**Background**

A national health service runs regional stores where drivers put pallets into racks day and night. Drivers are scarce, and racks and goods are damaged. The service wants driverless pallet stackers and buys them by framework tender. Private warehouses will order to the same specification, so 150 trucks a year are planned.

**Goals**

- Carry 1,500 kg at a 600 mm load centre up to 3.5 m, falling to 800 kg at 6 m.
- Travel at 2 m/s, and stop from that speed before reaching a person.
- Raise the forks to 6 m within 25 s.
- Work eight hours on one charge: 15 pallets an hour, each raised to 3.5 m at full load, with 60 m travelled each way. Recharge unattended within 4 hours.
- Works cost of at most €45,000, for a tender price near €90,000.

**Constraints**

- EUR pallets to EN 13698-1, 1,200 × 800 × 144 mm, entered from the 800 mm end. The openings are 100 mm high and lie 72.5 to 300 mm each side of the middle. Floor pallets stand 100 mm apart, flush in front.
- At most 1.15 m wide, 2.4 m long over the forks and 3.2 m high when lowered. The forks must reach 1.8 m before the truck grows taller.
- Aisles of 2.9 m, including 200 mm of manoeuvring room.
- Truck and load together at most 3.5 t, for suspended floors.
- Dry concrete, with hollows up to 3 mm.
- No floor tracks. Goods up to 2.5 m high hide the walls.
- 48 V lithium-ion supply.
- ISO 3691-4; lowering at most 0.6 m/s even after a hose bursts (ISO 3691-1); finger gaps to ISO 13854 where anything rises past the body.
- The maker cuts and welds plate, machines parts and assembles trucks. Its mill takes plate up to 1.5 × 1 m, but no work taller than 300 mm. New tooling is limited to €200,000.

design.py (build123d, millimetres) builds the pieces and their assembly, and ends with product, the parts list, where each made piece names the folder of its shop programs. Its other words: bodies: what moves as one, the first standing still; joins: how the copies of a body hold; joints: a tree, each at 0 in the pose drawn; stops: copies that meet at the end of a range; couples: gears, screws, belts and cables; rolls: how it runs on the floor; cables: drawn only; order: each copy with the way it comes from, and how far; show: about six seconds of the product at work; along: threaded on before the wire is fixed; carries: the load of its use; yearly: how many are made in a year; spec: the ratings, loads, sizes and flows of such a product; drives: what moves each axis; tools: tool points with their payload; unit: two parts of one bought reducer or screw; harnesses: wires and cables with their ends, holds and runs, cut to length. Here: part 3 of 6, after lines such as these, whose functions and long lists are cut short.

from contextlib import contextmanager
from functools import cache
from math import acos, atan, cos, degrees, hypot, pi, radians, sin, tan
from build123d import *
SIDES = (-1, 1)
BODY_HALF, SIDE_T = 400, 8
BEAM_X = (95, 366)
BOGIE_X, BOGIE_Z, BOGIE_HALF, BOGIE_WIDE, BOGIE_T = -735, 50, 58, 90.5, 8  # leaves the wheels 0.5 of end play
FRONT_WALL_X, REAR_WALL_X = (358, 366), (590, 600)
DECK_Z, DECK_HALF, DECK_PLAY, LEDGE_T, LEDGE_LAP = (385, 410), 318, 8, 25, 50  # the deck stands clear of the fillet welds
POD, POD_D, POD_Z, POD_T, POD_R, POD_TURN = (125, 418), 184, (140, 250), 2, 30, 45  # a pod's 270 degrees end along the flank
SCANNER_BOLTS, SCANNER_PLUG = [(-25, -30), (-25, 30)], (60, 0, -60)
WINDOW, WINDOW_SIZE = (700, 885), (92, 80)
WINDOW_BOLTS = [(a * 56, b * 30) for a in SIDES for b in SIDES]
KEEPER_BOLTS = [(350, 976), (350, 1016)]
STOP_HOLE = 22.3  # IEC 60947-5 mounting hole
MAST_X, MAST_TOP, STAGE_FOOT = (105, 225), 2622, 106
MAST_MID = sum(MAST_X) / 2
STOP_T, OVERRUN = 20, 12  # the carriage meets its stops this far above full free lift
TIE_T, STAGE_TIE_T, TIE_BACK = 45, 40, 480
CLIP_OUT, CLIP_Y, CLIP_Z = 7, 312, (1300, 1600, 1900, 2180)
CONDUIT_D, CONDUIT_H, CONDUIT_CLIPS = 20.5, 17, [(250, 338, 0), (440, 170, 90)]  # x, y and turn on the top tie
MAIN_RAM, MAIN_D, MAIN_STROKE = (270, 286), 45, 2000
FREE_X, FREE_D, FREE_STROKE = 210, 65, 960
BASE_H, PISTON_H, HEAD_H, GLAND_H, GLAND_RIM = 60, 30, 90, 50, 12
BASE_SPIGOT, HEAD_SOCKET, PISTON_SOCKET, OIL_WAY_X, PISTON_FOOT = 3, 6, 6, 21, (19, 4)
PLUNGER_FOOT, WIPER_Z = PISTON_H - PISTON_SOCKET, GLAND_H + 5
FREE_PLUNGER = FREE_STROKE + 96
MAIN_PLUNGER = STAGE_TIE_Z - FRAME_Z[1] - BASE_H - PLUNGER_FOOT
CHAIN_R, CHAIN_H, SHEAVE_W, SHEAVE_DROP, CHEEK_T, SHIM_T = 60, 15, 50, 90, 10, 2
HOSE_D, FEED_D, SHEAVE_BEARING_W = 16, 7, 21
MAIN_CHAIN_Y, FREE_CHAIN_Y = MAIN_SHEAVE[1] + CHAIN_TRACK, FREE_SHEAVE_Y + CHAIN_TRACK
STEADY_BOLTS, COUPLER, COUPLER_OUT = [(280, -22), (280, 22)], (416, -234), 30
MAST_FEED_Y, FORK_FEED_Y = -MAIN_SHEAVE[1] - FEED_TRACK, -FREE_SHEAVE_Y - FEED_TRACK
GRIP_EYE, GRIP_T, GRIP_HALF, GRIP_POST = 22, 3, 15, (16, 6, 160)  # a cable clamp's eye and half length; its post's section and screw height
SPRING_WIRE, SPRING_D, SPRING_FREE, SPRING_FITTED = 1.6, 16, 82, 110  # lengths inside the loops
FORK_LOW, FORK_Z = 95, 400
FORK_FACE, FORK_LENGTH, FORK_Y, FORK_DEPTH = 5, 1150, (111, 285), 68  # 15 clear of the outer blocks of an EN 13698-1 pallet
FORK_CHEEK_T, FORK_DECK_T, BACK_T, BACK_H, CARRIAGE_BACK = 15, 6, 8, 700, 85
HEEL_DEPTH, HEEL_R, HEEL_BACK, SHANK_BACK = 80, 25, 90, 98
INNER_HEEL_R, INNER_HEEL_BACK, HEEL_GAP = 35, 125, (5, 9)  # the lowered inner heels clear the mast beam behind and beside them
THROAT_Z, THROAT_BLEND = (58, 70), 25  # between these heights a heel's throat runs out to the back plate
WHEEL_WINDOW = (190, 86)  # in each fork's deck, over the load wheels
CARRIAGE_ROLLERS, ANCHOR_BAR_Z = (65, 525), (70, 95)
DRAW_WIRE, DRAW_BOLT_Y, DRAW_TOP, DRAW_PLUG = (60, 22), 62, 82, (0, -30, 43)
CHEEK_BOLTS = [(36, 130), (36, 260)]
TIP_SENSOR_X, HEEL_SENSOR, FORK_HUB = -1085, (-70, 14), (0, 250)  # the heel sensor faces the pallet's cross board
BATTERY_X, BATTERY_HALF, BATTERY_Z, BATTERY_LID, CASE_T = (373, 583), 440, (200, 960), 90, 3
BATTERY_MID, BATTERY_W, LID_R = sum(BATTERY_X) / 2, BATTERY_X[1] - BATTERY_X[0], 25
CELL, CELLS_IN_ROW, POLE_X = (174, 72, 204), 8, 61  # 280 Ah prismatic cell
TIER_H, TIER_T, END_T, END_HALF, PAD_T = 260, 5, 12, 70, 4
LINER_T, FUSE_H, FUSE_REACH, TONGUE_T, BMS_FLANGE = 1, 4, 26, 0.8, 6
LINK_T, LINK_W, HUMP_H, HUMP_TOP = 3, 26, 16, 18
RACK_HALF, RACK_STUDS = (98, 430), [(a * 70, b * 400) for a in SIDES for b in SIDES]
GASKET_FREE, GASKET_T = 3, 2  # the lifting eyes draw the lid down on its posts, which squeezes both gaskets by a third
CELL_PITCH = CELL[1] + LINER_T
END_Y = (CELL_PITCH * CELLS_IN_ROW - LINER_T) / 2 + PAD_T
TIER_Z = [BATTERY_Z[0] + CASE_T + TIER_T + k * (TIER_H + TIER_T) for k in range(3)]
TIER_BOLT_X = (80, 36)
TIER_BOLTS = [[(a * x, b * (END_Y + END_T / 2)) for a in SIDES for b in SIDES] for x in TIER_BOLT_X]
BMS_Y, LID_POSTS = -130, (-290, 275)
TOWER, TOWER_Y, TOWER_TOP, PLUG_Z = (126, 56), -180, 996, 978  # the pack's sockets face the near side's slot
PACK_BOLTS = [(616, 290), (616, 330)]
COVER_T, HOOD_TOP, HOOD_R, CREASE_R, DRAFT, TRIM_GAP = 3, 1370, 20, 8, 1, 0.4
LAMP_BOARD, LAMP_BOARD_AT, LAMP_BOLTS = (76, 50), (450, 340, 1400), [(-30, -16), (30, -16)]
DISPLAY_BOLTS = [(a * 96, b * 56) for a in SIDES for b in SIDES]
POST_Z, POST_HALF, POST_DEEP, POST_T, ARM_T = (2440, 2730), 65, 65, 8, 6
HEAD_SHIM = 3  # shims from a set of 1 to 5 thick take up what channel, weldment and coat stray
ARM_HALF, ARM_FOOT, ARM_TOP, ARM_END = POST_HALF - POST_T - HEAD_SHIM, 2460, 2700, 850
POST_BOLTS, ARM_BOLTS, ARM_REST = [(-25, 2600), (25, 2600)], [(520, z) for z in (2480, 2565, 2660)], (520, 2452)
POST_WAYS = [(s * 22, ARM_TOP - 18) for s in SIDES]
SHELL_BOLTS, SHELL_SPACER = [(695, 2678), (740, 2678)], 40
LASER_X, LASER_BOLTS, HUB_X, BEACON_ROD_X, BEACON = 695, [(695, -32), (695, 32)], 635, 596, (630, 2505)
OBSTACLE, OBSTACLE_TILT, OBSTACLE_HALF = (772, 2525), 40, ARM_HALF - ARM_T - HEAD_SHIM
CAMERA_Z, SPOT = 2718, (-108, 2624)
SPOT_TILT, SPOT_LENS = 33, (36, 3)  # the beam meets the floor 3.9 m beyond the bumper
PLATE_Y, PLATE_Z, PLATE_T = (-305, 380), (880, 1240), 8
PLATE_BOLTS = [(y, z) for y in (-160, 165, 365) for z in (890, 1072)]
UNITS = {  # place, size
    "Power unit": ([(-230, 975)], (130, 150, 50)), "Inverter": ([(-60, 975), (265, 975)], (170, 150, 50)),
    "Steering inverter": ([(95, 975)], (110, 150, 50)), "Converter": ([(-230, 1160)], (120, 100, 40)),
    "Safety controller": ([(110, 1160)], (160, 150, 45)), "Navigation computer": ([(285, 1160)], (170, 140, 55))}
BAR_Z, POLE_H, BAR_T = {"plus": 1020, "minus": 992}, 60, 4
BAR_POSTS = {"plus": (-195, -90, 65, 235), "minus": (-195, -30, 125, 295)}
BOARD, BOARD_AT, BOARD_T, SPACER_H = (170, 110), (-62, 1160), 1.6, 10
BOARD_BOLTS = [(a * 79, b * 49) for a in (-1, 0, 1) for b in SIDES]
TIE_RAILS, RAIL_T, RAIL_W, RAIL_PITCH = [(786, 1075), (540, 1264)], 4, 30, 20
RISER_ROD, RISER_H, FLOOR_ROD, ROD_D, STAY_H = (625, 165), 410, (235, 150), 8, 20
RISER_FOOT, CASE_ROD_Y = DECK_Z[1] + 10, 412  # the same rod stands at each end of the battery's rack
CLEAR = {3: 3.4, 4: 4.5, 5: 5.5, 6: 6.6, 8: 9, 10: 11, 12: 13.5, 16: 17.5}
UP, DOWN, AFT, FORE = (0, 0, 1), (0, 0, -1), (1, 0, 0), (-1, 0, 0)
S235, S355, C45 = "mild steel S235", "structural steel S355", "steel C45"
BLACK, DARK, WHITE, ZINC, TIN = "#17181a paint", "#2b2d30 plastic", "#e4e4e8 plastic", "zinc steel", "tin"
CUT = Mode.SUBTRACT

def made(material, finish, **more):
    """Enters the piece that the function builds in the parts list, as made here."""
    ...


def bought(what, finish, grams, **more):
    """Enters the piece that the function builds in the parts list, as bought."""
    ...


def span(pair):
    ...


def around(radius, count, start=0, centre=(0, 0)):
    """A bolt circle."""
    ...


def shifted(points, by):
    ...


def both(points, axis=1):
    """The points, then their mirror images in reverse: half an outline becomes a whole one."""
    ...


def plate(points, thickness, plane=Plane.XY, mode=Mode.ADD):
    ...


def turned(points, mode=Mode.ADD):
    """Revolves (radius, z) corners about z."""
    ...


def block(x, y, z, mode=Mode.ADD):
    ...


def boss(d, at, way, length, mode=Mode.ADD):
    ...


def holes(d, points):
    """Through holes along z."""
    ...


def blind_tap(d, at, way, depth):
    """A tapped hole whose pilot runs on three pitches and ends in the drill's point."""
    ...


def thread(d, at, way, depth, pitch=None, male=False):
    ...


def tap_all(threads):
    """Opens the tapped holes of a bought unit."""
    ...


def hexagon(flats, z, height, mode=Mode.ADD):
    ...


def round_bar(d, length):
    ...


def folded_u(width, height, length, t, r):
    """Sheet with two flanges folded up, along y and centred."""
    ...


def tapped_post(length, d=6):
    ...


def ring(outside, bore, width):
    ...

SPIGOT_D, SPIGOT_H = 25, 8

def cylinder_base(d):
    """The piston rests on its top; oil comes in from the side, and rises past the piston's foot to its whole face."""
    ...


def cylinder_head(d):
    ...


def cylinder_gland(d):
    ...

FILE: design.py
def piston_profile(d):
    r, socket = d / 2 + 4.85, d / 2 + 0.02
    return [(CLEAR[16] / 2, 0), (PISTON_FOOT[0], 0), PISTON_FOOT, (r - 1, PISTON_FOOT[1]), (r, PISTON_FOOT[1] + 1), (r, PISTON_H - 1), (r - 1, PISTON_H),
            (socket + 0.3, PISTON_H), (socket, PISTON_H - 0.3), (socket, PLUNGER_FOOT), (CLEAR[16] / 2, PLUNGER_FOOT)]


def guide_piston(d):
    """Guides the plunger, whose end its socket centres, and ends its stroke; oil passes through it."""
    with BuildPart() as p:
        turned(piston_profile(d))
        holes(3.5, around(d / 2 + 1.2, 8))
    return p.part


def plunger(d, length):
    with BuildPart() as p:
        boss(d, (0, 0, 0), UP, length)
        blind_tap(16, (0, 0, 0), UP, 32)
        blind_tap(16, (0, 0, length), DOWN, 32)
    return p.part


def gland_thread(d, male):
    return [thread(d + 15, (0, 0, GLAND_H - 4), DOWN, 18, 1.5, True) if male else thread(d + 15, (0, 0, HEAD_H), DOWN, 25, 1.5)]


def wiper(d):
    """Its lip stands out of the gland."""
    r = d / 2
    with BuildPart() as p:
        turned([(r + 0.6, 0), (r + 4, 0), (r + 4, 5), (r + 2.4, 5), (r + 0.8, 8), (r, 8), (r, 7), (r + 0.6, 4)])
    return p.part


def o_ring(d):
    with BuildPart() as p:
        Torus(d / 2 + 4.5, 1)
    return p.part


@made(S355, BLACK)
def make_main_base():
    return cylinder_base(MAIN_D)


@made(S355, BLACK)
def make_main_tube():
    return ring(MAIN_D + 20, MAIN_D + 10, MAIN_STROKE + PISTON_H + GLAND_H - HEAD_H + BASE_SPIGOT + HEAD_SOCKET)


@made(S355, BLACK, threads=gland_thread(MAIN_D, False))
def make_main_head():
    return cylinder_head(MAIN_D)


@made("cast iron", "blackened steel", threads=gland_thread(MAIN_D, True))
def make_main_gland():
    return cylinder_gland(MAIN_D)


@made("cast iron", "steel")
def make_main_piston():
    return guide_piston(MAIN_D)


@made("hardened shaft steel", "chrome")
def make_main_plunger():
    return plunger(MAIN_D, MAIN_PLUNGER)


@bought("rod lip seal 45 x 53 x 6.3", "black rubber", 6, material="rubber NBR")
def make_main_seal():
    return ring(MAIN_D + 8, MAIN_D, 6.3)


@bought("wiper ring ISO 6195-A 45 x 53 x 5/8", "black rubber", 4, material="rubber NBR")
def make_main_wiper():
    return wiper(MAIN_D)


@bought("ORING 52x2", "black rubber", 1, material="rubber NBR")
def make_main_gland_ring():
    return o_ring(MAIN_D)


@made(S355, BLACK)
def make_free_base():
    return cylinder_base(FREE_D)


@made(S355, BLACK)
def make_free_tube():
    return ring(FREE_D + 20, FREE_D + 10, FREE_STROKE + PISTON_H + GLAND_H - HEAD_H + BASE_SPIGOT + HEAD_SOCKET)


@made(S355, BLACK, threads=gland_thread(FREE_D, False))
def make_free_head():
    return cylinder_head(FREE_D)


@made("cast iron", "blackened steel", threads=gland_thread(FREE_D, True))
def make_free_gland():
    return cylinder_gland(FREE_D)


@made("cast iron", "steel")
def make_free_piston():
    return guide_piston(FREE_D)


@made("hardened shaft steel", "chrome")
def make_free_plunger():
    return plunger(FREE_D, FREE_PLUNGER)


@bought("rod lip seal 65 x 73 x 6.3", "black rubber", 6, material="rubber NBR")
def make_free_seal():
    return ring(FREE_D + 8, FREE_D, 6.3)


@bought("wiper ring ISO 6195-A 65 x 73 x 5/8", "black rubber", 4, material="rubber NBR")
def make_free_wiper():
    return wiper(FREE_D)


@bought("ORING 72x2", "black rubber", 1, material="rubber NBR")
def make_free_gland_ring():
    return o_ring(FREE_D)


# ---------------------------------------------------------------- fork carriage

FORK_TIP, BACK_REAR = FORK_FACE - FORK_LENGTH, FORK_FACE + BACK_T
CHEEK_TIP = FORK_TIP + 60

# A heel's throat sweeps back into the shank: its wide radius stays clear of the pallet and leads the load round the welds.
FORK_STEEL = "wear steel 450 HB"


def blade_edge(throat, back):
    """Shank and blade of a fork cheek, from the shank's top round the tip to the heel."""
    return [(CARRIAGE_BACK, BACK_H), (BACK_REAR, BACK_H), (BACK_REAR, THROAT_Z[1]), (throat, THROAT_Z[0], THROAT_BLEND), (throat, 0, throat),
            (CHEEK_TIP, 0), (CHEEK_TIP, -30, 8), (FORK_TIP + 260, -FORK_DEPTH, 100), (-100, -HEEL_DEPTH), (back, -HEEL_DEPTH, 20)]


@made(FORK_STEEL, BLACK)
def make_outer_cheek():
    with BuildPart() as p:
        plate([*blade_edge(HEEL_R, HEEL_BACK), (HEEL_BACK, -10, 20), (SHANK_BACK, 10, 20)], FORK_CHEEK_T)
        holes(10, CHEEK_BOLTS)  # for a load backrest
    return p.part


@made(FORK_STEEL, BLACK)
def make_inner_cheek():
    foot, shoulder = STAGE_FOOT - FORK_LOW, MAST_TOP - STOP_T - OVERRUN - FORK_LOW - 2 * FREE_STROKE
    with BuildPart() as p:
        plate([*blade_edge(INNER_HEEL_R, INNER_HEEL_BACK), (INNER_HEEL_BACK, foot, THROAT_BLEND),
               (MAST_MID + 42, foot, 20), (MAST_MID + 42, shoulder, 20), (CARRIAGE_BACK, shoulder, 20)], FORK_CHEEK_T)
        holes(SPIGOT_D, [(MAST_MID, z) for z in CARRIAGE_ROLLERS])
        with BuildSketch(), Locations((TIP_SENSOR_X + 160, -26)):  # way for the tip sensor's cable
            SlotOverall(60, 16)
        extrude(amount=FORK_CHEEK_T, mode=CUT)
    return p.part


@made(S355, BLACK)
def make_fork_deck():  # lies between the cheeks and runs on through the heel
    half = span(FORK_Y) / 2
    with BuildPart() as p:
        plate(both([(CARRIAGE_BACK, half - FORK_CHEEK_T), (CHEEK_TIP - 1, half - FORK_CHEEK_T), (CHEEK_TIP - 1, half), (FORK_TIP, half, 45)]), FORK_DECK_T)
        with BuildSketch(), Locations((BOGIE_X, 0)):
            RectangleRounded(*WHEEL_WINDOW, 20)
        extrude(amount=FORK_DECK_T, mode=CUT)
        with Locations(*[(TIP_SENSOR_X, s * 22, FORK_DECK_T) for s in SIDES]):
            CounterSinkHole(CLEAR[4] / 2, 4.6, counter_sink_angle=90)
    return p.part


@made(S355, BLACK)
def make_back_plate():
    with BuildPart() as p:
        plate(both([(FORK_Y[0] - 6, -8, 5), (FORK_Y[0] - 6, 40, 5), (FORK_Y[1], 40), (FORK_Y[1], BACK_H)], 0), BACK_T)  # its welds stop above the heels
        plate(both([(95, 340, 25), (95, 620, 25)], 0), BACK_T, mode=CUT)
        holes(18, [HEEL_SENSOR])
        holes(5, shifted(HUB_BOLTS, FORK_HUB))
    return p.part


@made(S355, BLACK)
def make_carriage_cap():
    with BuildPart() as p:
        plate(both([(FORK_FACE, FORK_Y[1], 5), (CARRIAGE_BACK, FORK_Y[1], 5)]), 15)
        holes(6, [DRAW_WIRE])
    return p.part


@made(S355, BLACK)
def make_anchor_bar():
    x = FREE_X - CHAIN_R
    with BuildPart() as p:
        plate(both([(95, FORK_Y[0]), (x + 32, FORK_Y[0]), (x + 32, 62, 8), (x + 6, 30, 8)]), span(ANCHOR_BAR_Z))
        blind_tap(6, (x + GRIP_EYE, FORK_FEED_Y, span(ANCHOR_BAR_Z)), DOWN, 15)
        holes(CLEAR[16], both([(x, FREE_CHAIN_Y)]))
    return p.part


# ---------------------------------------------------------------- load

@bought("EUR pallet EN 13698-1", "pine", 24000, material="pine", prop=True)
def make_pallet():
    with BuildPart() as p:
        for y, w in ((-350, 100), (0, 145), (350, 100)):
            block((-600, 600), (y - w / 2, y + w / 2), (0, 22))
            with Locations((0, y, 61)), GridLocations(527.5, 0, 3, 1):
                Box(145, w, 78)
        with Locations((0, 0, 111)), GridLocations(527.5, 0, 3, 1):
            Box(145, 800, 22)
        for y, w in ((-327.5, 145), (-164, 100), (0, 145), (164, 100), (327.5, 145)):
            block((-600, 600), (y - w / 2, y + w / 2), (122, 144))
    return p.part


COLLAR, COLLAR_HALF, COLLAR_H, STRAP_X = "pallet collar 1200 x 800 with galvanised corner hinges", (598, 398), 197, 368
LOAD_TOP = 144 + 4 * COLLAR_H + 8


@bought(COLLAR, "pine", 7700, material="pine", prop=True)
def make_pallet_collar():
    x, y = COLLAR_HALF
    with BuildPart() as p:
        block((-x, x), (-y, y), (0, COLLAR_H))
        chamfer(p.edges().filter_by(Axis.Z, reverse=True), 3)
        block((20 - x, x - 20), (20 - y, y - 20), (0, COLLAR_H), CUT)
    return p.part


@bought(COLLAR, ZINC, 200, prop=True)
def make_collar_hinge():
    with BuildPart() as p:
        plate([(0, 0), (-40, 0), (-40, 2), (2, 2, 3), (2, -40), (0, -40)], COLLAR_H - 8, Plane.XY.offset(4))
        for z in (30, COLLAR_H / 2, COLLAR_H - 30):  # rivets
            boss(10, (-24, 2, z), (0, 1, 0), 1)
            boss(10, (2, -24, z), AFT, 1)
    return p.part


@bought("pallet lid 1200 x 800 x 8", "#c3ab9b paint", 5000, material="MDF", prop=True)
def make_pallet_lid():
    with BuildPart() as p:
        block((-600, 600), (-400, 400), (0, 8))
    return p.part


@bought("polyester strapping band 16 x 1", "#12301f plastic", 75, material="PET", prop=True, flexible=True)
def make_pallet_strap():
    with BuildPart() as p:
        block((-8, 8), (-401, 401), (121, LOAD_TOP + 1))
        block((-8, 8), (-400, 400), (122, LOAD_TOP), CUT)
    return p.part

# ---------------------------------------------------------------- battery

TRAY_H, CASE_L = span(BATTERY_Z) - BATTERY_LID - GASKET_T, 2 * (BATTERY_HALF - CASE_T)
BMS_BOLTS = [(a * 82, b * 70) for a in SIDES for b in SIDES]


@made(S235, BLACK)
def make_battery_side():
    with BuildPart() as p:
        block((-CASE_L / 2, CASE_L / 2), (CASE_T, TRAY_H), (0, CASE_T))
    return p.part


@made(S235, BLACK)
def make_battery_bottom():
    with BuildPart() as p:
        block((-BATTERY_W / 2, BATTERY_W / 2), (-CASE_L / 2, CASE_L / 2), (0, CASE_T))
    return p.part


@made(S235, "#4d5a5e paint")
def make_battery_end():
    with BuildPart() as p:
        block((-BATTERY_W / 2, BATTERY_W / 2), (0, TRAY_H), (0, CASE_T))
    return p.part


@made(S235, "#25282a paint")
def make_battery_lid():
    with BuildPart() as p:
        folded_u(BATTERY_W, BATTERY_LID, CASE_L, CASE_T, LID_R)
        with BuildSketch(), Locations((0, TOWER_Y)):
            RectangleRounded(TOWER[0] + 4, TOWER[1] + 4, 6)
        extrude(amount=CASE_T, mode=CUT)
        holes(CLEAR[8], [(0, y) for y in LID_POSTS])
    return p.part


@made(S235, "#25282a paint")
def make_battery_lid_end():
    with BuildPart() as p:
        plate(both([(BATTERY_W / 2, 0), (BATTERY_W / 2, BATTERY_LID, LID_R + CASE_T)], 0), CASE_T)
    return p.part


@made(S235, BLACK)
def make_rack_base():
    with BuildPart() as p:
        plate(both([(*RACK_HALF, 8), (-RACK_HALF[0], RACK_HALF[1], 8)]), TIER_T)
        holes(CLEAR[12], RACK_STUDS)
    return p.part


@made(S235, BLACK)
def make_rack_stay():  # steadies a riser rod from the module end
    with BuildPart() as p:
        block((END_Y + END_T, CASE_ROD_Y - ROD_D / 2), (-STAY_H, 0), (0, RAIL_T))
    return p.part


@bought("weld stud ISO 13918 PS M8 x 20", "steel", 7, material=S235, threads=[thread(8, (0, 0, 1), UP, 19, male=True)])
def make_rack_stud():
    with BuildPart() as p:
        boss(8, (0, 0, 0), UP, 20)
        boss(9, (0, 0, 0), UP, 1)
    return p.part


def module_end(tier):
    """Holds a row of cells together and carries the shelf above."""
    x = TIER_BOLT_X[tier]
    with BuildPart() as p:
        block((-END_HALF, END_HALF), (0, CELL[2] - 5), (0, END_T))
        plate(both([(x + 12, 0), (x + 12, TIER_H), (x - 12, TIER_H), (x - 12, CELL[2] - 5, 8)], 0), END_T)
        for s in SIDES:
            blind_tap(6, (s * x, TIER_H, END_T / 2), (0, -1, 0), 14)
    return p.part


@made(S235, BLACK)
def make_lower_module_end():
    return module_end(0)


@made(S235, BLACK)
def make_upper_module_end():
    return module_end(1)


@made(S235, BLACK)
def make_module_shelf():
    with BuildPart() as p:
        plate(both([(98, END_Y + END_T + 6, 5), (-98, END_Y + END_T + 6, 5)]), TIER_T)
        holes(CLEAR[6], TIER_BOLTS[0] + TIER_BOLTS[1])
        holes(5, shifted(BMS_BOLTS, (0, BMS_Y)))
    return p.part


@made(S235, BLACK)
def make_lid_post():
    return tapped_post(BATTERY_Z[1] - CASE_T - TIER_Z[2], 8)


@bought("lifting eye bolt DIN 580 M8, 140 kg", ZINC, 60, threads=[thread(8, (0, 0, 0), DOWN, 13, male=True)])
def make_lifting_eye():
    with BuildPart() as p:
        boss(8, (0, 0, 0), DOWN, 13)
        turned([(0, 0), (10, 0), (10, 3), (7, 6), (0, 6)])
        with Locations(Plane.YZ.shift_origin((0, 0, 18.5))):
            Torus(14, 4)
    return p.part


@made(S235, BLACK)
def make_battery_stop():  # meets the far side plate and is screwed to it from outside
    (x, low), (_, high) = PACK_BOLTS
    with BuildPart() as p:
        plate([(BATTERY_X[1], low - 25), (x + 16, low - 25, 8), (x + 16, high + 25, 8), (BATTERY_X[1], high + 25)], SIDE_T)
        holes(10, PACK_BOLTS)
    return p.part


def frame_strip(size, wide, z, height):
    """A rectangular band with this outside size."""
    with BuildSketch(Plane.XY.offset(z)) as band:
        Rectangle(*size)
        Rectangle(size[0] - 2 * wide, size[1] - 2 * wide, mode=CUT)
    extrude(band.sketch, height, dir=UP)


@bought("self-adhesive EPDM foam edge seal, T-section, 2.2 m", "black rubber", 45, material="foam")
def make_lid_gasket():
    with BuildPart() as p:
        frame_strip((BATTERY_W, 2 * BATTERY_HALF), CASE_T, 0, GASKET_FREE)
        frame_strip((BATTERY_W - 2 * CASE_T, CASE_L), GASKET_T, -8, 16)
    return p.part


@bought("self-adhesive foam sealing strip 7 x 3, 0.4 m", "black rubber", 2, material="foam")
def make_tower_gasket():
    with BuildPart() as p:
        frame_strip((TOWER[0] + 18, TOWER[1] + 18), 7, 0, GASKET_FREE)
    return p.part


@made("ABS V0", WHITE)
def make_tier_liner():  # insulates the steel under a row of cells, and covers its poles
    with BuildPart() as p:
        plate(both([(96, END_Y - PAD_T, 3), (-96, END_Y - PAD_T, 3)]), LINER_T)
    return p.part


HOLD_BAR = (540, TIER_H - CELL[2] - 2 * LINER_T - 0.5, 10)


@made("ABS V0", WHITE)
def make_cell_bar():  # holds the cells down by their shoulders
    with BuildPart() as p:
        block((-HOLD_BAR[0] / 2, HOLD_BAR[0] / 2), (-HOLD_BAR[1], 0), (0, HOLD_BAR[2]))
    return p.part


@bought("self-adhesive epoxy-glass cell separator 170 x 200 x 1", "#c9c56a plastic", 60)
def make_cell_separator():
    with BuildPart() as p:
        block((-85, 85), (0, LINER_T), (0, 200))
    return p.part


@bought("potted cell tap fuse 1 A 63 V on a tinned M6 ring terminal, with its lead", "black plastic", 3)
def make_tap_fuse():
    with BuildPart() as p:
        boss(14, (0, 0, 0), UP, TONGUE_T)
        block((0, FUSE_REACH), (-3, 3), (0, TONGUE_T))
        block((FUSE_REACH - 12, FUSE_REACH), (-3, 3), (0, FUSE_H))
        holes(6.4, [(0, 0)])
    return p.part


POLE_TAPS = [thread(6, (s * POLE_X, 0, CELL[2] + 3), DOWN, 9) for s in SIDES]


@bought("LiFePO4 prismatic cell 3.2 V 280 Ah, rechargeable, film-wrapped, M6 poles", "#2f6fb5 plastic", 5400, threads=POLE_TAPS)
def make_cell():
    with BuildPart() as p:
        plate(both([(CELL[0] / 2, CELL[1] / 2, 4), (-CELL[0] / 2, CELL[1] / 2, 4)]), CELL[2])
        for s in SIDES:
            boss(18, (s * POLE_X, 0, CELL[2]), UP, 3)
        tap_all(POLE_TAPS)
    return p.part


@bought("insulating foam cell pad 140 x 195 x 6, self-adhesive", "black rubber", 40, material="foam")
def make_cell_pad():  # takes up the row's tolerance and swelling; drawn squeezed to 4
    with BuildPart() as p:
        block((-END_HALF, END_HALF), (0, 195), (0, PAD_T))
    return p.part


@bought("NTC thermistor 10 k with leads", "black plastic", 1)
def make_thermistor():
    with BuildPart() as p:
        block((-4, 4), (-6, 6), (0, 5))
    return p.part


@made("copper", TIN)
def make_cell_link():  # its hump gives as the cells swell
    t, top, foot = LINK_T, HUMP_TOP / 2, HUMP_TOP / 2 + HUMP_H
    lap = t * tan(radians(22.5))
    with BuildPart() as p:
        with BuildSketch():
            SlotCenterToCenter(CELL_PITCH, LINK_W, rotation=90)
        extrude(amount=HUMP_H + t)
        plate(both([(top, HUMP_H, t), (foot, 0, 2 * t), (CELL_PITCH, 0), (CELL_PITCH, t), (foot + lap, t, t), (top + lap, HUMP_H + t, 2 * t)], 0),
              2 * LINK_W, Plane.YZ.offset(-LINK_W), Mode.INTERSECT)
        holes(CLEAR[6], both([(0, CELL_PITCH / 2)]))
    return p.part


@bought("tinned tubular cable lug 50 mm2, M6", TIN, 18, material="copper")
def make_pole_lug():
    with BuildPart() as p:
        block((-9, 16), (-9, 9), (0, 3))
        plate(around(6 / cos(pi / 6), 6, centre=(0, 6.5)), 20, Plane.YZ.offset(14))
        holes(CLEAR[6], [(0, 0)])
    return p.part


BMS_STUDS = [(s * 36, -100, 40) for s in SIDES]
PACK_PLUG, PACK_DATA = [(x, TOWER_Y - TOWER[1] / 2 - BMS_Y, PLUG_Z - TIER_Z[2]) for x in (34, -44)]


@bought("battery management unit 16S 51.2 V: cell protection and balancing, two thermistor inputs, shunt, contactor, 250 A fuse, SB175 socket, CAN", DARK, 4500)
def make_battery_manager():
    with BuildPart() as p:
        block((-90, 90), (-80, 80), (0, BMS_FLANGE))
        block((-68, 68), (-80, 80), (0, 120))
        block((-50, 50), (-115, -80), (0, BMS_STUDS[0][2]))
        for grow, z, height in ((0, TOWER_TOP, TOWER_TOP - TIER_Z[2]), (20, BATTERY_Z[1] - CASE_T - GASKET_T, 4)):
            with BuildSketch(Plane.XY.offset(z - TIER_Z[2])), Locations((0, TOWER_Y - BMS_Y)):
                RectangleRounded(TOWER[0] + grow, TOWER[1] + grow, 3)
            extrude(amount=-height)
        for at in BMS_STUDS:
            boss(8, at, UP, 14)
        holes(CLEAR[5], BMS_BOLTS)
    return p.part


@made(S235, BLACK)
def make_battery_keeper():
    with BuildPart() as p:
        plate([(336, BATTERY_Z[1] + 1, 5), (420, BATTERY_Z[1] + 1, 5), (420, 985, 5), (364, 1032, 5), (336, 1032, 5)], SIDE_T)
        holes(CLEAR[8], KEEPER_BOLTS)
    return p.part


# ---------------------------------------------------------------- controls

SOCKETS = {  # on each unit's face
    "Power unit": {"aux": (0, -18), "coil": (40, -18), "control": (40, -48), "on": (-5, 28)},
    "Inverter": {"in": (-55, -15), "out": (0, -15), "encoder": (55, -15)},
    "Steering inverter": {"in": (-32, -12), "out": (32, -12), "motor": (12, -45), "centre": (-32, -45)},
    "Converter": {"in": (-25, -10), "out": (30, -10)},
    "Safety controller": {name: (38 * (k % 4 - 1.5), 30 * (1.5 - k // 4)) for k, name in enumerate((
        "near console", "obstacle", "reset", "far console", "board", "near stop", "brake", "far stop",
        "contactor", "torque", "speed", "valve", "near pod", "tail", "angle", "far pod"))} | {"near castor": (-38, -30), "far castor": (38, -30)},
    "Navigation computer": {"board": (-50, -25), "head": (50, 25), "display": (-50, 25)}}
PHASE_STUDS, BATTERY_STUDS, CHARGE_STUDS = [(u, -50) for u in (-40, 0, 40)], [(-45, 45), (-45, 12)], [(-45, -50), (-5, -50)]


def unit_bolts(name):
    w, h, _ = UNITS[name][1]
    return [(a * (w / 2 - 10), b * (h / 2 - 6)) for a in SIDES for b in SIDES]


def bar_taps(name):
    """The poles of a unit that lie under the two bus bars."""
    (y, z), (w, _, _) = UNITS[name][0][0], UNITS[name][1]
    return [thread(8, (u - y, BAR_Z[pole] - z, POLE_H), DOWN, 16) for pole in BAR_Z for u in BAR_POSTS[pole] if abs(u - y) < w / 2]


def control_unit(name, poles=(), studs=()):
    """A housing on its base plate, with round sockets and power poles on its face."""
    w, h, deep = UNITS[name][1]
    with BuildPart() as p:
        plate(both([(w / 2, h / 2 - 12, 6), (-w / 2, h / 2 - 12, 6)]), deep)
        chamfer(p.edges().group_by(Axis.Z)[-1], 2)
        block((-w / 2, w / 2), (-h / 2, h / 2), (0, 5))
        for at in SOCKETS[name].values():
            boss(15, (*at, deep), UP, 10)
        for at in [t["from"][:2] for t in poles] + list(studs):
            boss(20, (*at, deep), UP, POLE_H - deep)
        for at in studs:
            boss(8, (*at, POLE_H), UP, 14)
        tap_all(poles)
        holes(CLEAR[5], unit_bolts(name))
    return p.part


@bought("power distribution unit 48 V: main contactor 250 A with mirror contact, pre-charge relay and resistor, charge contactor with 80 A fuse, 24 V coils, 10 A auxiliary output with 1 A on-off input", DARK, 1900, threads=bar_taps("Power unit"))
def make_power_unit():
    return control_unit("Power unit", bar_taps("Power unit"), BATTERY_STUDS + CHARGE_STUDS)


@bought("AC motor inverter 48 V 450 A, CAN, 24 V logic supply, two-channel safe torque off", "#3a3d42 plastic", 2800, threads=bar_taps("Inverter"))
def make_inverter():
    return control_unit("Inverter", bar_taps("Inverter"), PHASE_STUDS)


@bought("steering inverter 48 V 45 A, fused, CAN, 24 V logic supply, two-channel safe torque off", "#3a3d42 plastic", 1100, threads=bar_taps("Steering inverter"))
def make_steering_inverter():
    return control_unit("Steering inverter", bar_taps("Steering inverter"))


@bought("DC-DC converter 48 V to 24 V 300 W", "aluminium", 900)
def make_converter():
    return control_unit("Converter")


@bought("safety controller 24 V 6 W, PL d: speed and angle monitor, scanner links, pulse-tested two-pole outputs, current-limited ports", "#f0c010 plastic", 1000)
def make_safety_controller():
    return control_unit("Safety controller")


@bought("vehicle navigation computer 24 V 20 W with Ethernet switch and WLAN radio", "aluminium", 1500)
def make_navigation_computer():
    return control_unit("Navigation computer")


@made("aluminium 5052-H32", "aluminium")
def make_controller_plate():
    with BuildPart() as p:
        block(PLATE_Y, PLATE_Z, (0, PLATE_T))
        fillet(p.edges().filter_by(Axis.Z), 6)
        holes(CLEAR[6], PLATE_BOLTS)
        holes(5, [hole for name, (places, _) in UNITS.items() for at in places for hole in shifted(unit_bolts(name), at)])
        holes(3, shifted(BOARD_BOLTS, BOARD_AT))
    return p.part


def bus_bar(pole):
    with BuildPart() as p:
        plate(both([(BAR_POSTS[pole][0] - 13, 11, 3), (BAR_POSTS[pole][-1] + 13, 11, 3)]), BAR_T)
        holes(CLEAR[8], [(y, 0) for y in BAR_POSTS[pole]])
    return p.part


@made("copper", TIN)
def make_plus_bar():
    return bus_bar("plus")


@made("copper", TIN)
def make_minus_bar():
    return bus_bar("minus")


def bare_board(size, bolts):
    with BuildPart() as p:
        with BuildSketch():
            Rectangle(*size)
        extrude(amount=BOARD_T)
        holes(3.2, bolts)
    return p.part


@made("FR4", "green plastic")
def make_interface_board():
    return bare_board(BOARD, BOARD_BOLTS)


@made("FR4", "green plastic")
def make_lamp_board():
    return bare_board(LAMP_BOARD, LAMP_BOLTS)


def spacer_threads(d, length, stud):
    return [thread(d, (0, 0, 0), DOWN, stud, male=True), thread(d, (0, 0, length), DOWN, 2 * d + 1)]


def spacer(d, length, stud):
    with BuildPart() as p:
        hexagon(FLATS[d], 0, length)
        boss(d, (0, 0, 0), DOWN, stud)
        tap_all(spacer_threads(d, length, stud)[1:])
    return p.part


@bought("hexagon spacer M3 x 10, male and female", "brass", 2, threads=spacer_threads(3, SPACER_H, 6))
def make_board_spacer():
    return spacer(3, SPACER_H, 6)


LAMP_SPACER = LAMP_BOARD_AT[2] - HOOD_TOP


@bought("hexagon spacer M3 x 30, male and female", "brass", 6, threads=spacer_threads(3, LAMP_SPACER, 8))
def make_lamp_spacer():
    return spacer(3, LAMP_SPACER, 8)


@bought("hexagon spacer M5 x 40, male and female", ZINC, 18, threads=spacer_threads(5, SHELL_SPACER, 8))
def make_shell_spacer():
    return spacer(5, SHELL_SPACER, 8)


def window_flange():
    plate(both([(64, 44, 6), (-64, 44, 6)]), 5)
    plate(both([(WINDOW_SIZE[0] / 2 - 1, WINDOW_SIZE[1] / 2 - 1, 6), (1 - WINDOW_SIZE[0] / 2, WINDOW_SIZE[1] / 2 - 1, 6)]), 3, Plane.XY.offset(-3))
    holes(CLEAR[5], WINDOW_BOLTS)


CONTACT_STUDS = [(s * 20, 0, 14) for s in SIDES]


@bought("two-pole charging contact plate 60 V 70 A", "#101012 plastic", 450)
def make_charging_plate():
    with BuildPart() as p:
        window_flange()
        with Locations((0, 0, -4)), GridLocations(0, 36, 1, 2):
            Box(74, 22, 2)
        for x, y, z in CONTACT_STUDS:
            boss(20, (x, y, 0), UP, z)
            boss(8, (x, y, z), UP, 14)
    return p.part


@bought("filter fan 80 mm 24 V 3 W with finger guard", "#101012 plastic", 160)
def make_fan():
    with BuildPart() as p:
        window_flange()
        block((-40, 40), (-40, 40), (0, 20))
        with GridLocations(0, 10, 1, 7):
            Box(68, 6, 60, mode=CUT)
        boss(34, (0, 0, 0), UP, 20)
    return p.part


BUTTON_THREAD, BUTTON_BACK = [thread(22, (0, 0, 0), DOWN, 16, 1.5, True)], 18


@bought("emergency stop switch 22 mm, two NC contacts, 24 V", "#d01818 plastic", 45, threads=BUTTON_THREAD)
def make_stop_button():
    with BuildPart() as p:
        turned([(0, -BUTTON_BACK), (11, -BUTTON_BACK), (11, 0), (13, 0), (13, 7), (15, 9), (15, 20, 5), (0, 20)])
    return p.part


@bought("emergency stop legend ring 44 mm", "#f0c010 plastic", 4)
def make_stop_ring():
    return ring(44, STOP_HOLE, 1.5)


@bought("latching on-off push switch 22 mm, 60 V", "#e8d060 plastic", 30, threads=BUTTON_THREAD)
def make_power_button():
    return make_reset_button()


@bought("lit reset push switch 22 mm, 24 V", "#e8d060 plastic", 30, threads=BUTTON_THREAD)
def make_reset_button():
    with BuildPart() as p:
        turned([(0, -BUTTON_BACK), (11, -BUTTON_BACK), (11, 0), (17, 0), (17, 6, 2), (11, 6), (11, 8), (0, 8)])
    return p.part


@bought("ring nut M22x1.5", "black plastic", 3, threads=[thread(22, (0, 0, 0), UP, 6, 1.5)])
def make_button_nut():
    with BuildPart() as p:
        hexagon(27, 0, 6)
        holes(22, [(0, 0)])
    return p.part


@bought("touch display 7 inch 24 V 6 W", "#15171c plastic", 650)
def make_display():
    with BuildPart() as p:
        plate(both([(103, 63, 8), (-103, 63, 8)]), 3)
        block((-77, 77), (-44, 44), (2, 3), CUT)
        block((-87, 87), (-53, 53), (-17, 0))
        holes(CLEAR[3], DISPLAY_BOLTS)
    return p.part


@bought("radio hand pendant for manual driving", "#55585c plastic", 400)
def make_pendant():
    with BuildPart() as p:
        plate(both([(22, -110, 15), (24, 0, 30), (42, 40, 15), (36, 110, 20)], 0), 36)
        fillet(p.edges().group_by(Axis.Z)[-1], 8)
        with Locations((0, 70, 36)), GridLocations(30, 30, 2, 2):
            Cylinder(8, 6)
    return p.part


# ---------------------------------------------------------------- sensors and their head

SCANNER_TAPS = [thread(6, (*at, 0), DOWN, 12) for at in SCANNER_BOLTS]


@bought("safety laser scanner 270 degrees, protective range 4 m, 16 field sets chosen over a safe link, 24 V 6 W", "#1a1a1c plastic", 1200, threads=SCANNER_TAPS)
def make_floor_scanner():
    with BuildPart() as p:
        plate(both([(52, 51, 8), (-52, 51, 30)]), 100, Plane.XY.offset(-100))
        chamfer(p.edges().group_by(Axis.Z)[-1], 4)
        turned([(0, -100), (40, -100), (47, -144), (47, -152, 3), (0, -152)])
        boss(15, SCANNER_PLUG, FORE, 10)
        tap_all(SCANNER_TAPS)
    return p.part


@made(S235, BLACK)
def make_head_post():
    with BuildPart() as p:
        plate(both([(POST_HALF, 0), (POST_HALF, POST_DEEP), (POST_HALF - POST_T, POST_DEEP), (POST_HALF - POST_T, POST_T)], 0), span(POST_Z), Plane.XY.offset(POST_Z[0]))
        for y, z in POST_BOLTS:
            boss(CLEAR[10], (y, 0, z), (0, 1, 0), POST_T, CUT)
        for x, z in ARM_BOLTS:
            boss(CLEAR[8], (-POST_HALF, x - TIE_BACK, z), AFT, 2 * POST_HALF, CUT)
        boss(5, (-POST_HALF, ARM_REST[0] - TIE_BACK, ARM_REST[1]), AFT, 2 * POST_HALF, CUT)  # two screws catch the arm while it is bolted
        for y, z in POST_WAYS:
            boss(24, (y, 0, z), (0, 1, 0), POST_T, CUT)
    return p.part


OBSTACLE_PLACE = Location((OBSTACLE[0], 0, OBSTACLE[1]), (0, OBSTACLE_TILT, 0))
OBSTACLE_BOLTS = [(4, 32), (32, 32)]
OBSTACLE_HOLES = [((OBSTACLE_PLACE * Pos(u, 0, v)).position.X, (OBSTACLE_PLACE * Pos(u, 0, v)).position.Z) for u, v in OBSTACLE_BOLTS]


@made(S235, BLACK)
def make_head_cheek():
    x = TIE_BACK + 12
    with BuildPart() as p:
        plate([(x, ARM_FOOT, 5), (545, ARM_FOOT, 10), (545, 2640, 15), (714, 2640, 15), (724, 2564, 5), (747, 2575, 6), (825, 2509, 8), (ARM_END, 2540, 20),
               (ARM_END, ARM_TOP), (x, ARM_TOP, 5)], ARM_T)
        holes(CLEAR[8], ARM_BOLTS)
        holes(5, SHELL_BOLTS)
        holes(CLEAR[5], OBSTACLE_HOLES)
    return p.part


@made(S235, ZINC)
def make_post_shim():
    (x, low), *_, (_, high) = ARM_BOLTS
    with BuildPart() as p:
        with BuildSketch(), Locations((x, (low + high) / 2)):
            RectangleRounded(40, high + low - 2 * ARM_FOOT, 4)
        extrude(amount=HEAD_SHIM)
        holes(CLEAR[10], ARM_BOLTS)
    return p.part


@made(S235, ZINC)
def make_scanner_shim():
    (u0, v), (u1, _) = OBSTACLE_BOLTS
    with BuildPart() as p:
        with BuildSketch(), Locations(((u0 + u1) / 2, v)):
            SlotCenterToCenter(u1 - u0, 16)
        extrude(amount=HEAD_SHIM)
        holes(CLEAR[5], OBSTACLE_BOLTS)
    return p.part


HUB_BOLTS = [(0, -36), (0, 36)]


@made(S235, BLACK)
def make_head_deck():
    with BuildPart() as p:
        plate(both([(556, ARM_HALF), (ARM_END, ARM_HALF)]), ARM_T)
        holes(CLEAR[5], LASER_BOLTS)
        holes(5, shifted(HUB_BOLTS, (HUB_X, 0)))
        holes(8, [(BEACON_ROD_X, 0)])
        with BuildSketch(), Locations((808, 0)):
            RectangleRounded(56, 70, 10)
        extrude(amount=ARM_T, mode=CUT)
    return p.part


CAMERA_BOLTS, SPOT_BOLTS = [(-30, -22), (30, -22)], [(0, -20), (0, 20)]


@made(S235, BLACK)
def make_head_end():
    with BuildPart() as p:
        plate([(ARM_HALF, 2640, 5), (ARM_HALF, 2740, 8), (-ARM_HALF, 2740, 8), (-ARM_HALF, 2660, 8), (SPOT[0] - 15, 2660, 8), (SPOT[0] - 15, 2590, 8), (-ARM_HALF + 10, 2590, 8), (-30, 2640, 8)], ARM_T)
        holes(CLEAR[5], shifted(CAMERA_BOLTS, (0, CAMERA_Z - 10)) + shifted(SPOT_BOLTS, SPOT))
        holes(20, [(0, CAMERA_Z - 34)])
    return p.part


LASER = "360 degree navigation laser scanner 24 V 10 W, Ethernet"
LASER_TAPS = [thread(5, (0, y, 0), UP, 10) for _, y in LASER_BOLTS]


@bought(LASER, "#1a1a1c plastic", 750, threads=LASER_TAPS)
def make_navigation_laser():
    with BuildPart() as p:
        turned([(0, 0), (52, 0), (52, 86, 6), (38, 86), (38, 92), (20, 92), (20, 132), (38, 132), (38, 150, 6), (0, 150)])
        boss(12, (50, 0, 30), AFT, 8)
        tap_all(LASER_TAPS)
    return p.part


@bought(LASER, "#b0103c plastic", 50)
def make_laser_window():
    return ring(70, 40, 40)


OBSTACLE_TAPS = [thread(5, (u, s * OBSTACLE_HALF, v), (0, -s, 0), 10) for u, v in OBSTACLE_BOLTS for s in SIDES]
OBSTACLE_PLUG = (-58, 0, 20)


@bought("compact safety laser scanner for overhanging obstacles, field sets chosen over a safe link, 24 V 4 W", "#f0c010 plastic", 670, threads=OBSTACLE_TAPS)
def make_obstacle_scanner():
    with BuildPart() as p:
        plate(both([(50, OBSTACLE_HALF, 6), (-50, OBSTACLE_HALF, 12)]), 40)
        fillet(p.edges().group_by(Axis.Z)[0], 5)
        turned([(0, 40), (36, 40), (43, 74), (43, 80, 2), (0, 80)])
        boss(12, OBSTACLE_PLUG, AFT, 10)
        tap_all(OBSTACLE_TAPS)
    return p.part


CAMERA_TAPS = [thread(5, (u, v - 10, 0), UP, 10) for u, v in CAMERA_BOLTS]


@bought("3D time-of-flight camera 24 V 8 W, Ethernet", DARK, 450, threads=CAMERA_TAPS)
def make_camera():
    with BuildPart() as p:
        plate(both([(70, -44, 12), (70, 22, 12)], 0), 34)
        fillet(p.edges().group_by(Axis.Z)[-1], 6)
        for u in (-38, 0, 38):
            boss(22, (u, -10, 34), DOWN, 2, CUT)
        tap_all(CAMERA_TAPS)
    return p.part


SPOT_UNIT = f"blue spot warning lamp 24 V 6 W with a swivel optic, locked {SPOT_TILT} degrees down"
SPOT_TAPS, SPOT_OPTIC = [thread(5, (*at, 0), UP, 10) for at in SPOT_BOLTS], Location((0, 8, 22), (SPOT_TILT, 0, 0))


@bought(SPOT_UNIT, DARK, 370, threads=SPOT_TAPS)
def make_spot_lamp():
    mouth = Plane(SPOT_OPTIC)
    with BuildPart() as p:
        turned([(0, 0), (56, 0), (64, 14), (64, 34, 3), (56, 34), (56, 31), (0, 31)])
        boss(SPOT_LENS[0] + 6, mouth.origin, -mouth.z_dir, 8)
        boss(SPOT_LENS[0] + 10, mouth.origin, mouth.z_dir, 40, CUT)
        boss(SPOT_LENS[0], mouth.origin, -mouth.z_dir, SPOT_LENS[1], CUT)
        tap_all(SPOT_TAPS)
    return p.part


@bought(SPOT_UNIT, "#2a5be0 plastic", 10)
def make_spot_lens():
    return round_bar(*SPOT_LENS)


@made(S235, BLACK)
def make_beacon_tube():
    return ring(14, 9, ARM_TOP - BEACON[1])


BEACON_UNIT, BEACON_TAP, BEACON_LENS = "warning sounder with beacon 24 V 3 W", [thread(8, (BEACON_ROD_X - BEACON[0], 0, 0), DOWN, 16)], (-66, -52)


@bought(BEACON_UNIT, "#2c3226 plastic", 200, threads=BEACON_TAP)
def make_beacon():
    with BuildPart() as p:
        plate([(*at, 8) for at in around(45, 8, 22.5)], 36, Plane.XY.offset(-36))
        turned([(0, -36), (36, -36), (36, BEACON_LENS[1]), (30, BEACON_LENS[1]), (30, BEACON_LENS[0]), (36, BEACON_LENS[0]), (36, -76, 8), (0, -76)])
        boss(8, (0, -44, -26), (0, 1, 0), 6)  # the head of its case screw
        tap_all(BEACON_TAP)
    return p.part


@bought(BEACON_UNIT, "#d8d4cc plastic", 20)
def make_beacon_lens():
    return ring(72, 60, span(BEACON_LENS))


@bought("Ethernet switch box 24 V with two lamp outputs", DARK, 150)
def make_head_hub():
    return make_sensor_hub()


@bought("CANopen input box 24 V, four M8 sockets", DARK, 150)
def make_sensor_hub():
    with BuildPart() as p:
        block((-18, 18), (-44, 44), (0, 5))
        plate(both([(18, 30, 2), (-18, 30, 2)]), 30)
        holes(CLEAR[5], HUB_BOLTS)
    return p.part


TIP_TAPS = [thread(4, (0, s * 22, 0), DOWN, 9) for s in SIDES]


@bought("twin photoelectric fork tip sensor 24 V, ranges 0.1 and 1.2 m", DARK, 90, threads=TIP_TAPS)
def make_tip_sensor():
    with BuildPart() as p:
        block((-18, 18), (-32, 32), (-22, 0))
        for s in SIDES:
            boss(14, (-18, s * 14, -11), FORE, 3)
        tap_all(TIP_TAPS)
    return p.part


@bought("photoelectric pallet sensor M18, 24 V", "steel", 50, threads=[thread(18, (0, 0, 0), DOWN, 7, 1, True)])
def make_heel_sensor():
    with BuildPart() as p:
        boss(18, (0, 0, -7), UP, 37)
        hexagon(24, 0, 4)
    return p.part


@bought("draw-wire height encoder 8 m, absolute, 24 V, CANopen Safety", "aluminium", 1300)
def make_height_encoder():  # 6.56 m of wire are out at full lift
    with BuildPart() as p:
        block((-5, 0), (-DRAW_BOLT_Y - 10, DRAW_BOLT_Y + 10), (-25, 25))
        block((-65, 0), (-50, 50), (-28, DRAW_TOP - 10))
        boss(12, (DRAW_WIRE[0] - BEAM_X[0], DRAW_WIRE[1], DRAW_TOP), DOWN, 10)
        for s in SIDES:
            boss(CLEAR[6], (0, s * DRAW_BOLT_Y, 0), FORE, 5, CUT)
    return p.part


EYE_H, EYE_BORE = 10, 8


@bought("eye bolt M6 x 12", ZINC, 9, threads=[thread(6, (0, 0, 0), UP, 12, male=True)])
def make_wire_eye():
    with BuildPart() as p:
        boss(6, (0, 0, 0), UP, 12)
        boss(12, (0, 0, 0), DOWN, 3)
        boss(2 * EYE_BORE, (0, -2, -EYE_H), (0, 1, 0), 4)
        boss(EYE_BORE, (0, -2, -EYE_H), (0, 1, 0), 4, CUT)
    return p.part


@bought("two-screw strain relief clamp for 7 mm cable, rubber-lined, with eye", ZINC, 35)
def make_cable_clamp():
    with BuildPart() as p:
        block((-6, 13), (-6, 6), (-GRIP_HALF, GRIP_HALF))
        plate(both([(0, 8), (GRIP_EYE + 8, 8, 6)]), GRIP_T, Plane.XZ.offset(-GRIP_T / 2))
        boss(CLEAR[6], (GRIP_EYE, -GRIP_T / 2, 0), (0, 1, 0), GRIP_T, CUT)
        holes(FEED_D, [(0, 0)])
        for s in SIDES:
            boss(5.5, (8.5, -6, s * 9), (0, -1, 0), 2)
    return p.part


@made(S235, BLACK)
def make_clamp_post():
    w, t, height = GRIP_POST
    with BuildPart() as p:
        block((-w / 2, w / 2), (-t / 2, t / 2), (0, height + 10))
        boss(6, (0, -t / 2, height), (0, 1, 0), t, CUT)
    return p.part


@bought(f"extension spring with full loops, {SPRING_WIRE} x {SPRING_D} x {SPRING_FREE} free, 0.66 N/mm, 10 N initial tension", ZINC, 26, material="spring steel")
def make_cable_spring():
    inside = SPRING_D / 2 - SPRING_WIRE
    with BuildPart() as p:
        with Locations((0, 0, inside + 2)):
            add(ring(SPRING_D, 2 * inside, SPRING_FITTED - 2 * inside - 4))
        with Locations(*[Plane.YZ.shift_origin((0, 0, z)) for z in (inside, SPRING_FITTED - inside)]):
            Torus(inside + SPRING_WIRE / 2, SPRING_WIRE / 2)
    return p.part


@bought("M12 cable coupler on a bracket", ZINC, 45)
def make_cable_coupler():
    with BuildPart() as p:
        plate(both([(10, 12, 4), (-COUPLER_OUT - 12, 12, 4)]), 3)
        boss(15, (-COUPLER_OUT, 0, -12), UP, 40)
        holes(CLEAR[6], [(0, 0)])
    return p.part


@bought("self-adhesive cable clip 7 mm", "black plastic", 2, material="PA6")
def make_cable_clip():
    with BuildPart() as p:
        plate(both([(0, 7), (13, 7, 5)]), 16, Plane.XY.offset(-8))
        holes(7, [(CLIP_OUT, 0)])
        block((CLIP_OUT, 14), (-1.5, 1.5), (-8, 8), CUT)
    return p.part


CLIP_FLOOR = 5


@bought("snap-in clip for 20 mm corrugated conduit, one M5 screw", "black plastic", 6, material="PA6")
def make_conduit_clip():
    with BuildPart() as p:
        plate(both([(13, 0), (13, CONDUIT_H + 12, 10)], 0), 16, Plane.YZ.offset(-8))
        boss(CONDUIT_D, (-8, 0, CONDUIT_H), AFT, 16, CUT)
        block((-8, 8), (-7, 7), (CONDUIT_H, CONDUIT_H + 12), CUT)
        with Locations((0, 0, CLIP_FLOOR)):
            CounterSinkHole(CLEAR[5] / 2, 5.6, counter_sink_angle=90)
    return p.part


# ---------------------------------------------------------------- standard fasteners

WASHERS = {"Large washer": SHIM_T, "Plain washer": 2.5, "Pole washer": 1.5, "Bar washer": 2, "Rack washer": 4}


@bought("large washer ISO 7094, 6.6 x 22 x 2", "blackened steel", 5)
def make_large_washer():
    return ring(22, CLEAR[6], SHIM_T)


@bought("thick washer DIN 7349, 8.4 x 21 x 4", ZINC, 9)
def make_rack_washer():
    return ring(21, 8.4, WASHERS["Rack washer"])


@bought("ISO7089 M12", ZINC, 6)
def make_plain_washer():
    return ring(24, 13, WASHERS["Plain washer"])


@bought("conical spring washer DIN 6796, 6.4 x 14 x 1.5, 2 high when free", ZINC, 1.4, material="spring steel")
def make_pole_washer():  # keeps the joint's preload as the copper settles; drawn pressed flat
    return ring(14, 6.4, WASHERS["Pole washer"])


@bought("conical spring washer DIN 6796, 8.4 x 18 x 2, 2.6 high when free", ZINC, 3.1, material="spring steel")
def make_bar_washer():  # drawn pressed flat
    return ring(18, 8.4, WASHERS["Bar washer"])


@bought("EPDM washer 4.3 x 12 x 2", "black rubber", 0.3, material="rubber")
def make_rubber_washer():
    return ring(12, 4.3, SHIM_T)


def grommet(hole, wall):
    r = hole / 2
    with BuildPart() as p:
        turned([(r - 2.5, 2), (r + 4, 2), (r + 4, 0), (r, 0), (r, -wall), (r + 0.8, -wall), (r - 0.5, -wall - 3), (r - 2.5, -wall - 3)])
    return p.part


@bought("push-in grommet for a 50 hole in 8", "black rubber", 7, material="rubber")
def make_bulkhead_grommet():
    return grommet(50, span(FRONT_WALL_X))


@bought("push-in grommet for a 44 hole in 25", "black rubber", 12, material="rubber")
def make_deck_grommet():
    return grommet(44, span(DECK_Z))


@bought("push-in grommet for a 24 hole in 8", "black rubber", 3, material="rubber")
def make_post_grommet():
    return grommet(24, POST_T)


@bought("push-in grommet for a 24 hole in 3", "black rubber", 2, material="rubber")
def make_pod_grommet():
    return grommet(24, POD_T + 1)


FASTENERS = {"Cap screw": "ISO4762", "Button screw": "ISO7380", "Bolt": "ISO4017", "Countersunk screw": "ISO10642",
             "Set screw": "ISO4026", "Tapping screw": "TAPPING", "Stud": "ROD", "Nut": "ISO4032", "Thin nut": "ISO4035", "Lock nut": "ISO10511"}
BRIGHT = {"Button screw M5x16", "Button screw M8x16", "Button screw M8x30", "Button screw M10x16", "Cap screw M5x16"}  # plated heads on black paint
NUT_H = {"Nut": {3: 2.4, 16: 14.8}, "Thin nut": {16: 8}, "Lock nut": {3: 4, 4: 5, 8: 9.2}}
FLATS = {3: 5.5, 4: 7, 5: 8.5, 6: 10, 8: 13, 10: 16, 12: 18, 16: 24}


def make_fastener(kind, d, length=0):
    with BuildPart() as p:
        if kind in NUT_H:
            hexagon(FLATS[d], 0, NUT_H[kind][d])
            holes(d, [(0, 0)])
        else:
            boss(d, (0, 0, 0), DOWN, length)
        if kind == "Bolt":
            hexagon(FLATS[d], 0, 0.64 * d)
        elif kind == "Cap screw":
            boss(FLATS[d], (0, 0, 0), UP, d)
            hexagon(0.8 * d, 0.45 * d, d, CUT)
        elif kind == "Button screw":
            turned([(0, 0), (0.875 * d, 0), (0.8 * d, 0.22 * d), (0.38 * d, 0.55 * d), (0, 0.55 * d)])
        elif kind == "Tapping screw":
            turned([(0, 0), (0.95 * d, 0), (0.95 * d, 0.48 * d), (0.62 * d, 0.83 * d), (0, 0.83 * d)])
        elif kind == "Countersunk screw":
            turned([(0, 0), (1.12 * d, 0), (0, -1.12 * d)])
    return p.part


# ---------------------------------------------------------------- where each copy goes, in the order of assembly
# Screws from M8 up are grade 10.9. Every screw in a tapped hole goes in with medium thread-locker, except on electric poles.

COPIES, JOINS, JOINTS = {}, [], []
BODIES, STEPS = {"chassis": []}, [[]]
HERE = Location()


def fit(piece, places=HERE, way=UP, travel=3000, body="chassis", step=True, path=None, turn=None, **joins):
    """Places copies of a piece, adds their step and their joins (weld=..., press=...), and gives their names."""
    names = []
    for place in places if isinstance(places, list) else [places]:
        COPIES.setdefault(piece, []).append(place)
        names.append(f"{piece}-{len(COPIES[piece])}")
    BODIES.setdefault(body, []).extend(names)
    for how, others in joins.items():
        JOINS.extend([name, other, how] for name in names for other in (others if isinstance(others, list) else [others]))
    if step:
        STEPS[-1].append({"put": list(names), **({"path": path} if path else {"from": list(way), "travel": travel} if STEPS[-1] else {})})
        if turn:
            STEPS[-1][-1]["turn"] = turn
    else:
        STEPS[-1][-1]["put"] += names
    return names if isinstance(places, list) else names[0]

@contextmanager
def bench(name, way=UP, travel=3000, path=None):
    """What is fitted inside is built aside, and then put in as one."""
    STEPS.append([])
    yield
    steps = STEPS.pop()
    move = {"path": path} if path else {"from": list(way), "travel": travel} if STEPS[-1] else {}
    STEPS[-1] += [{"group": name, "steps": steps}, {"put": ["@" + name], **move}]
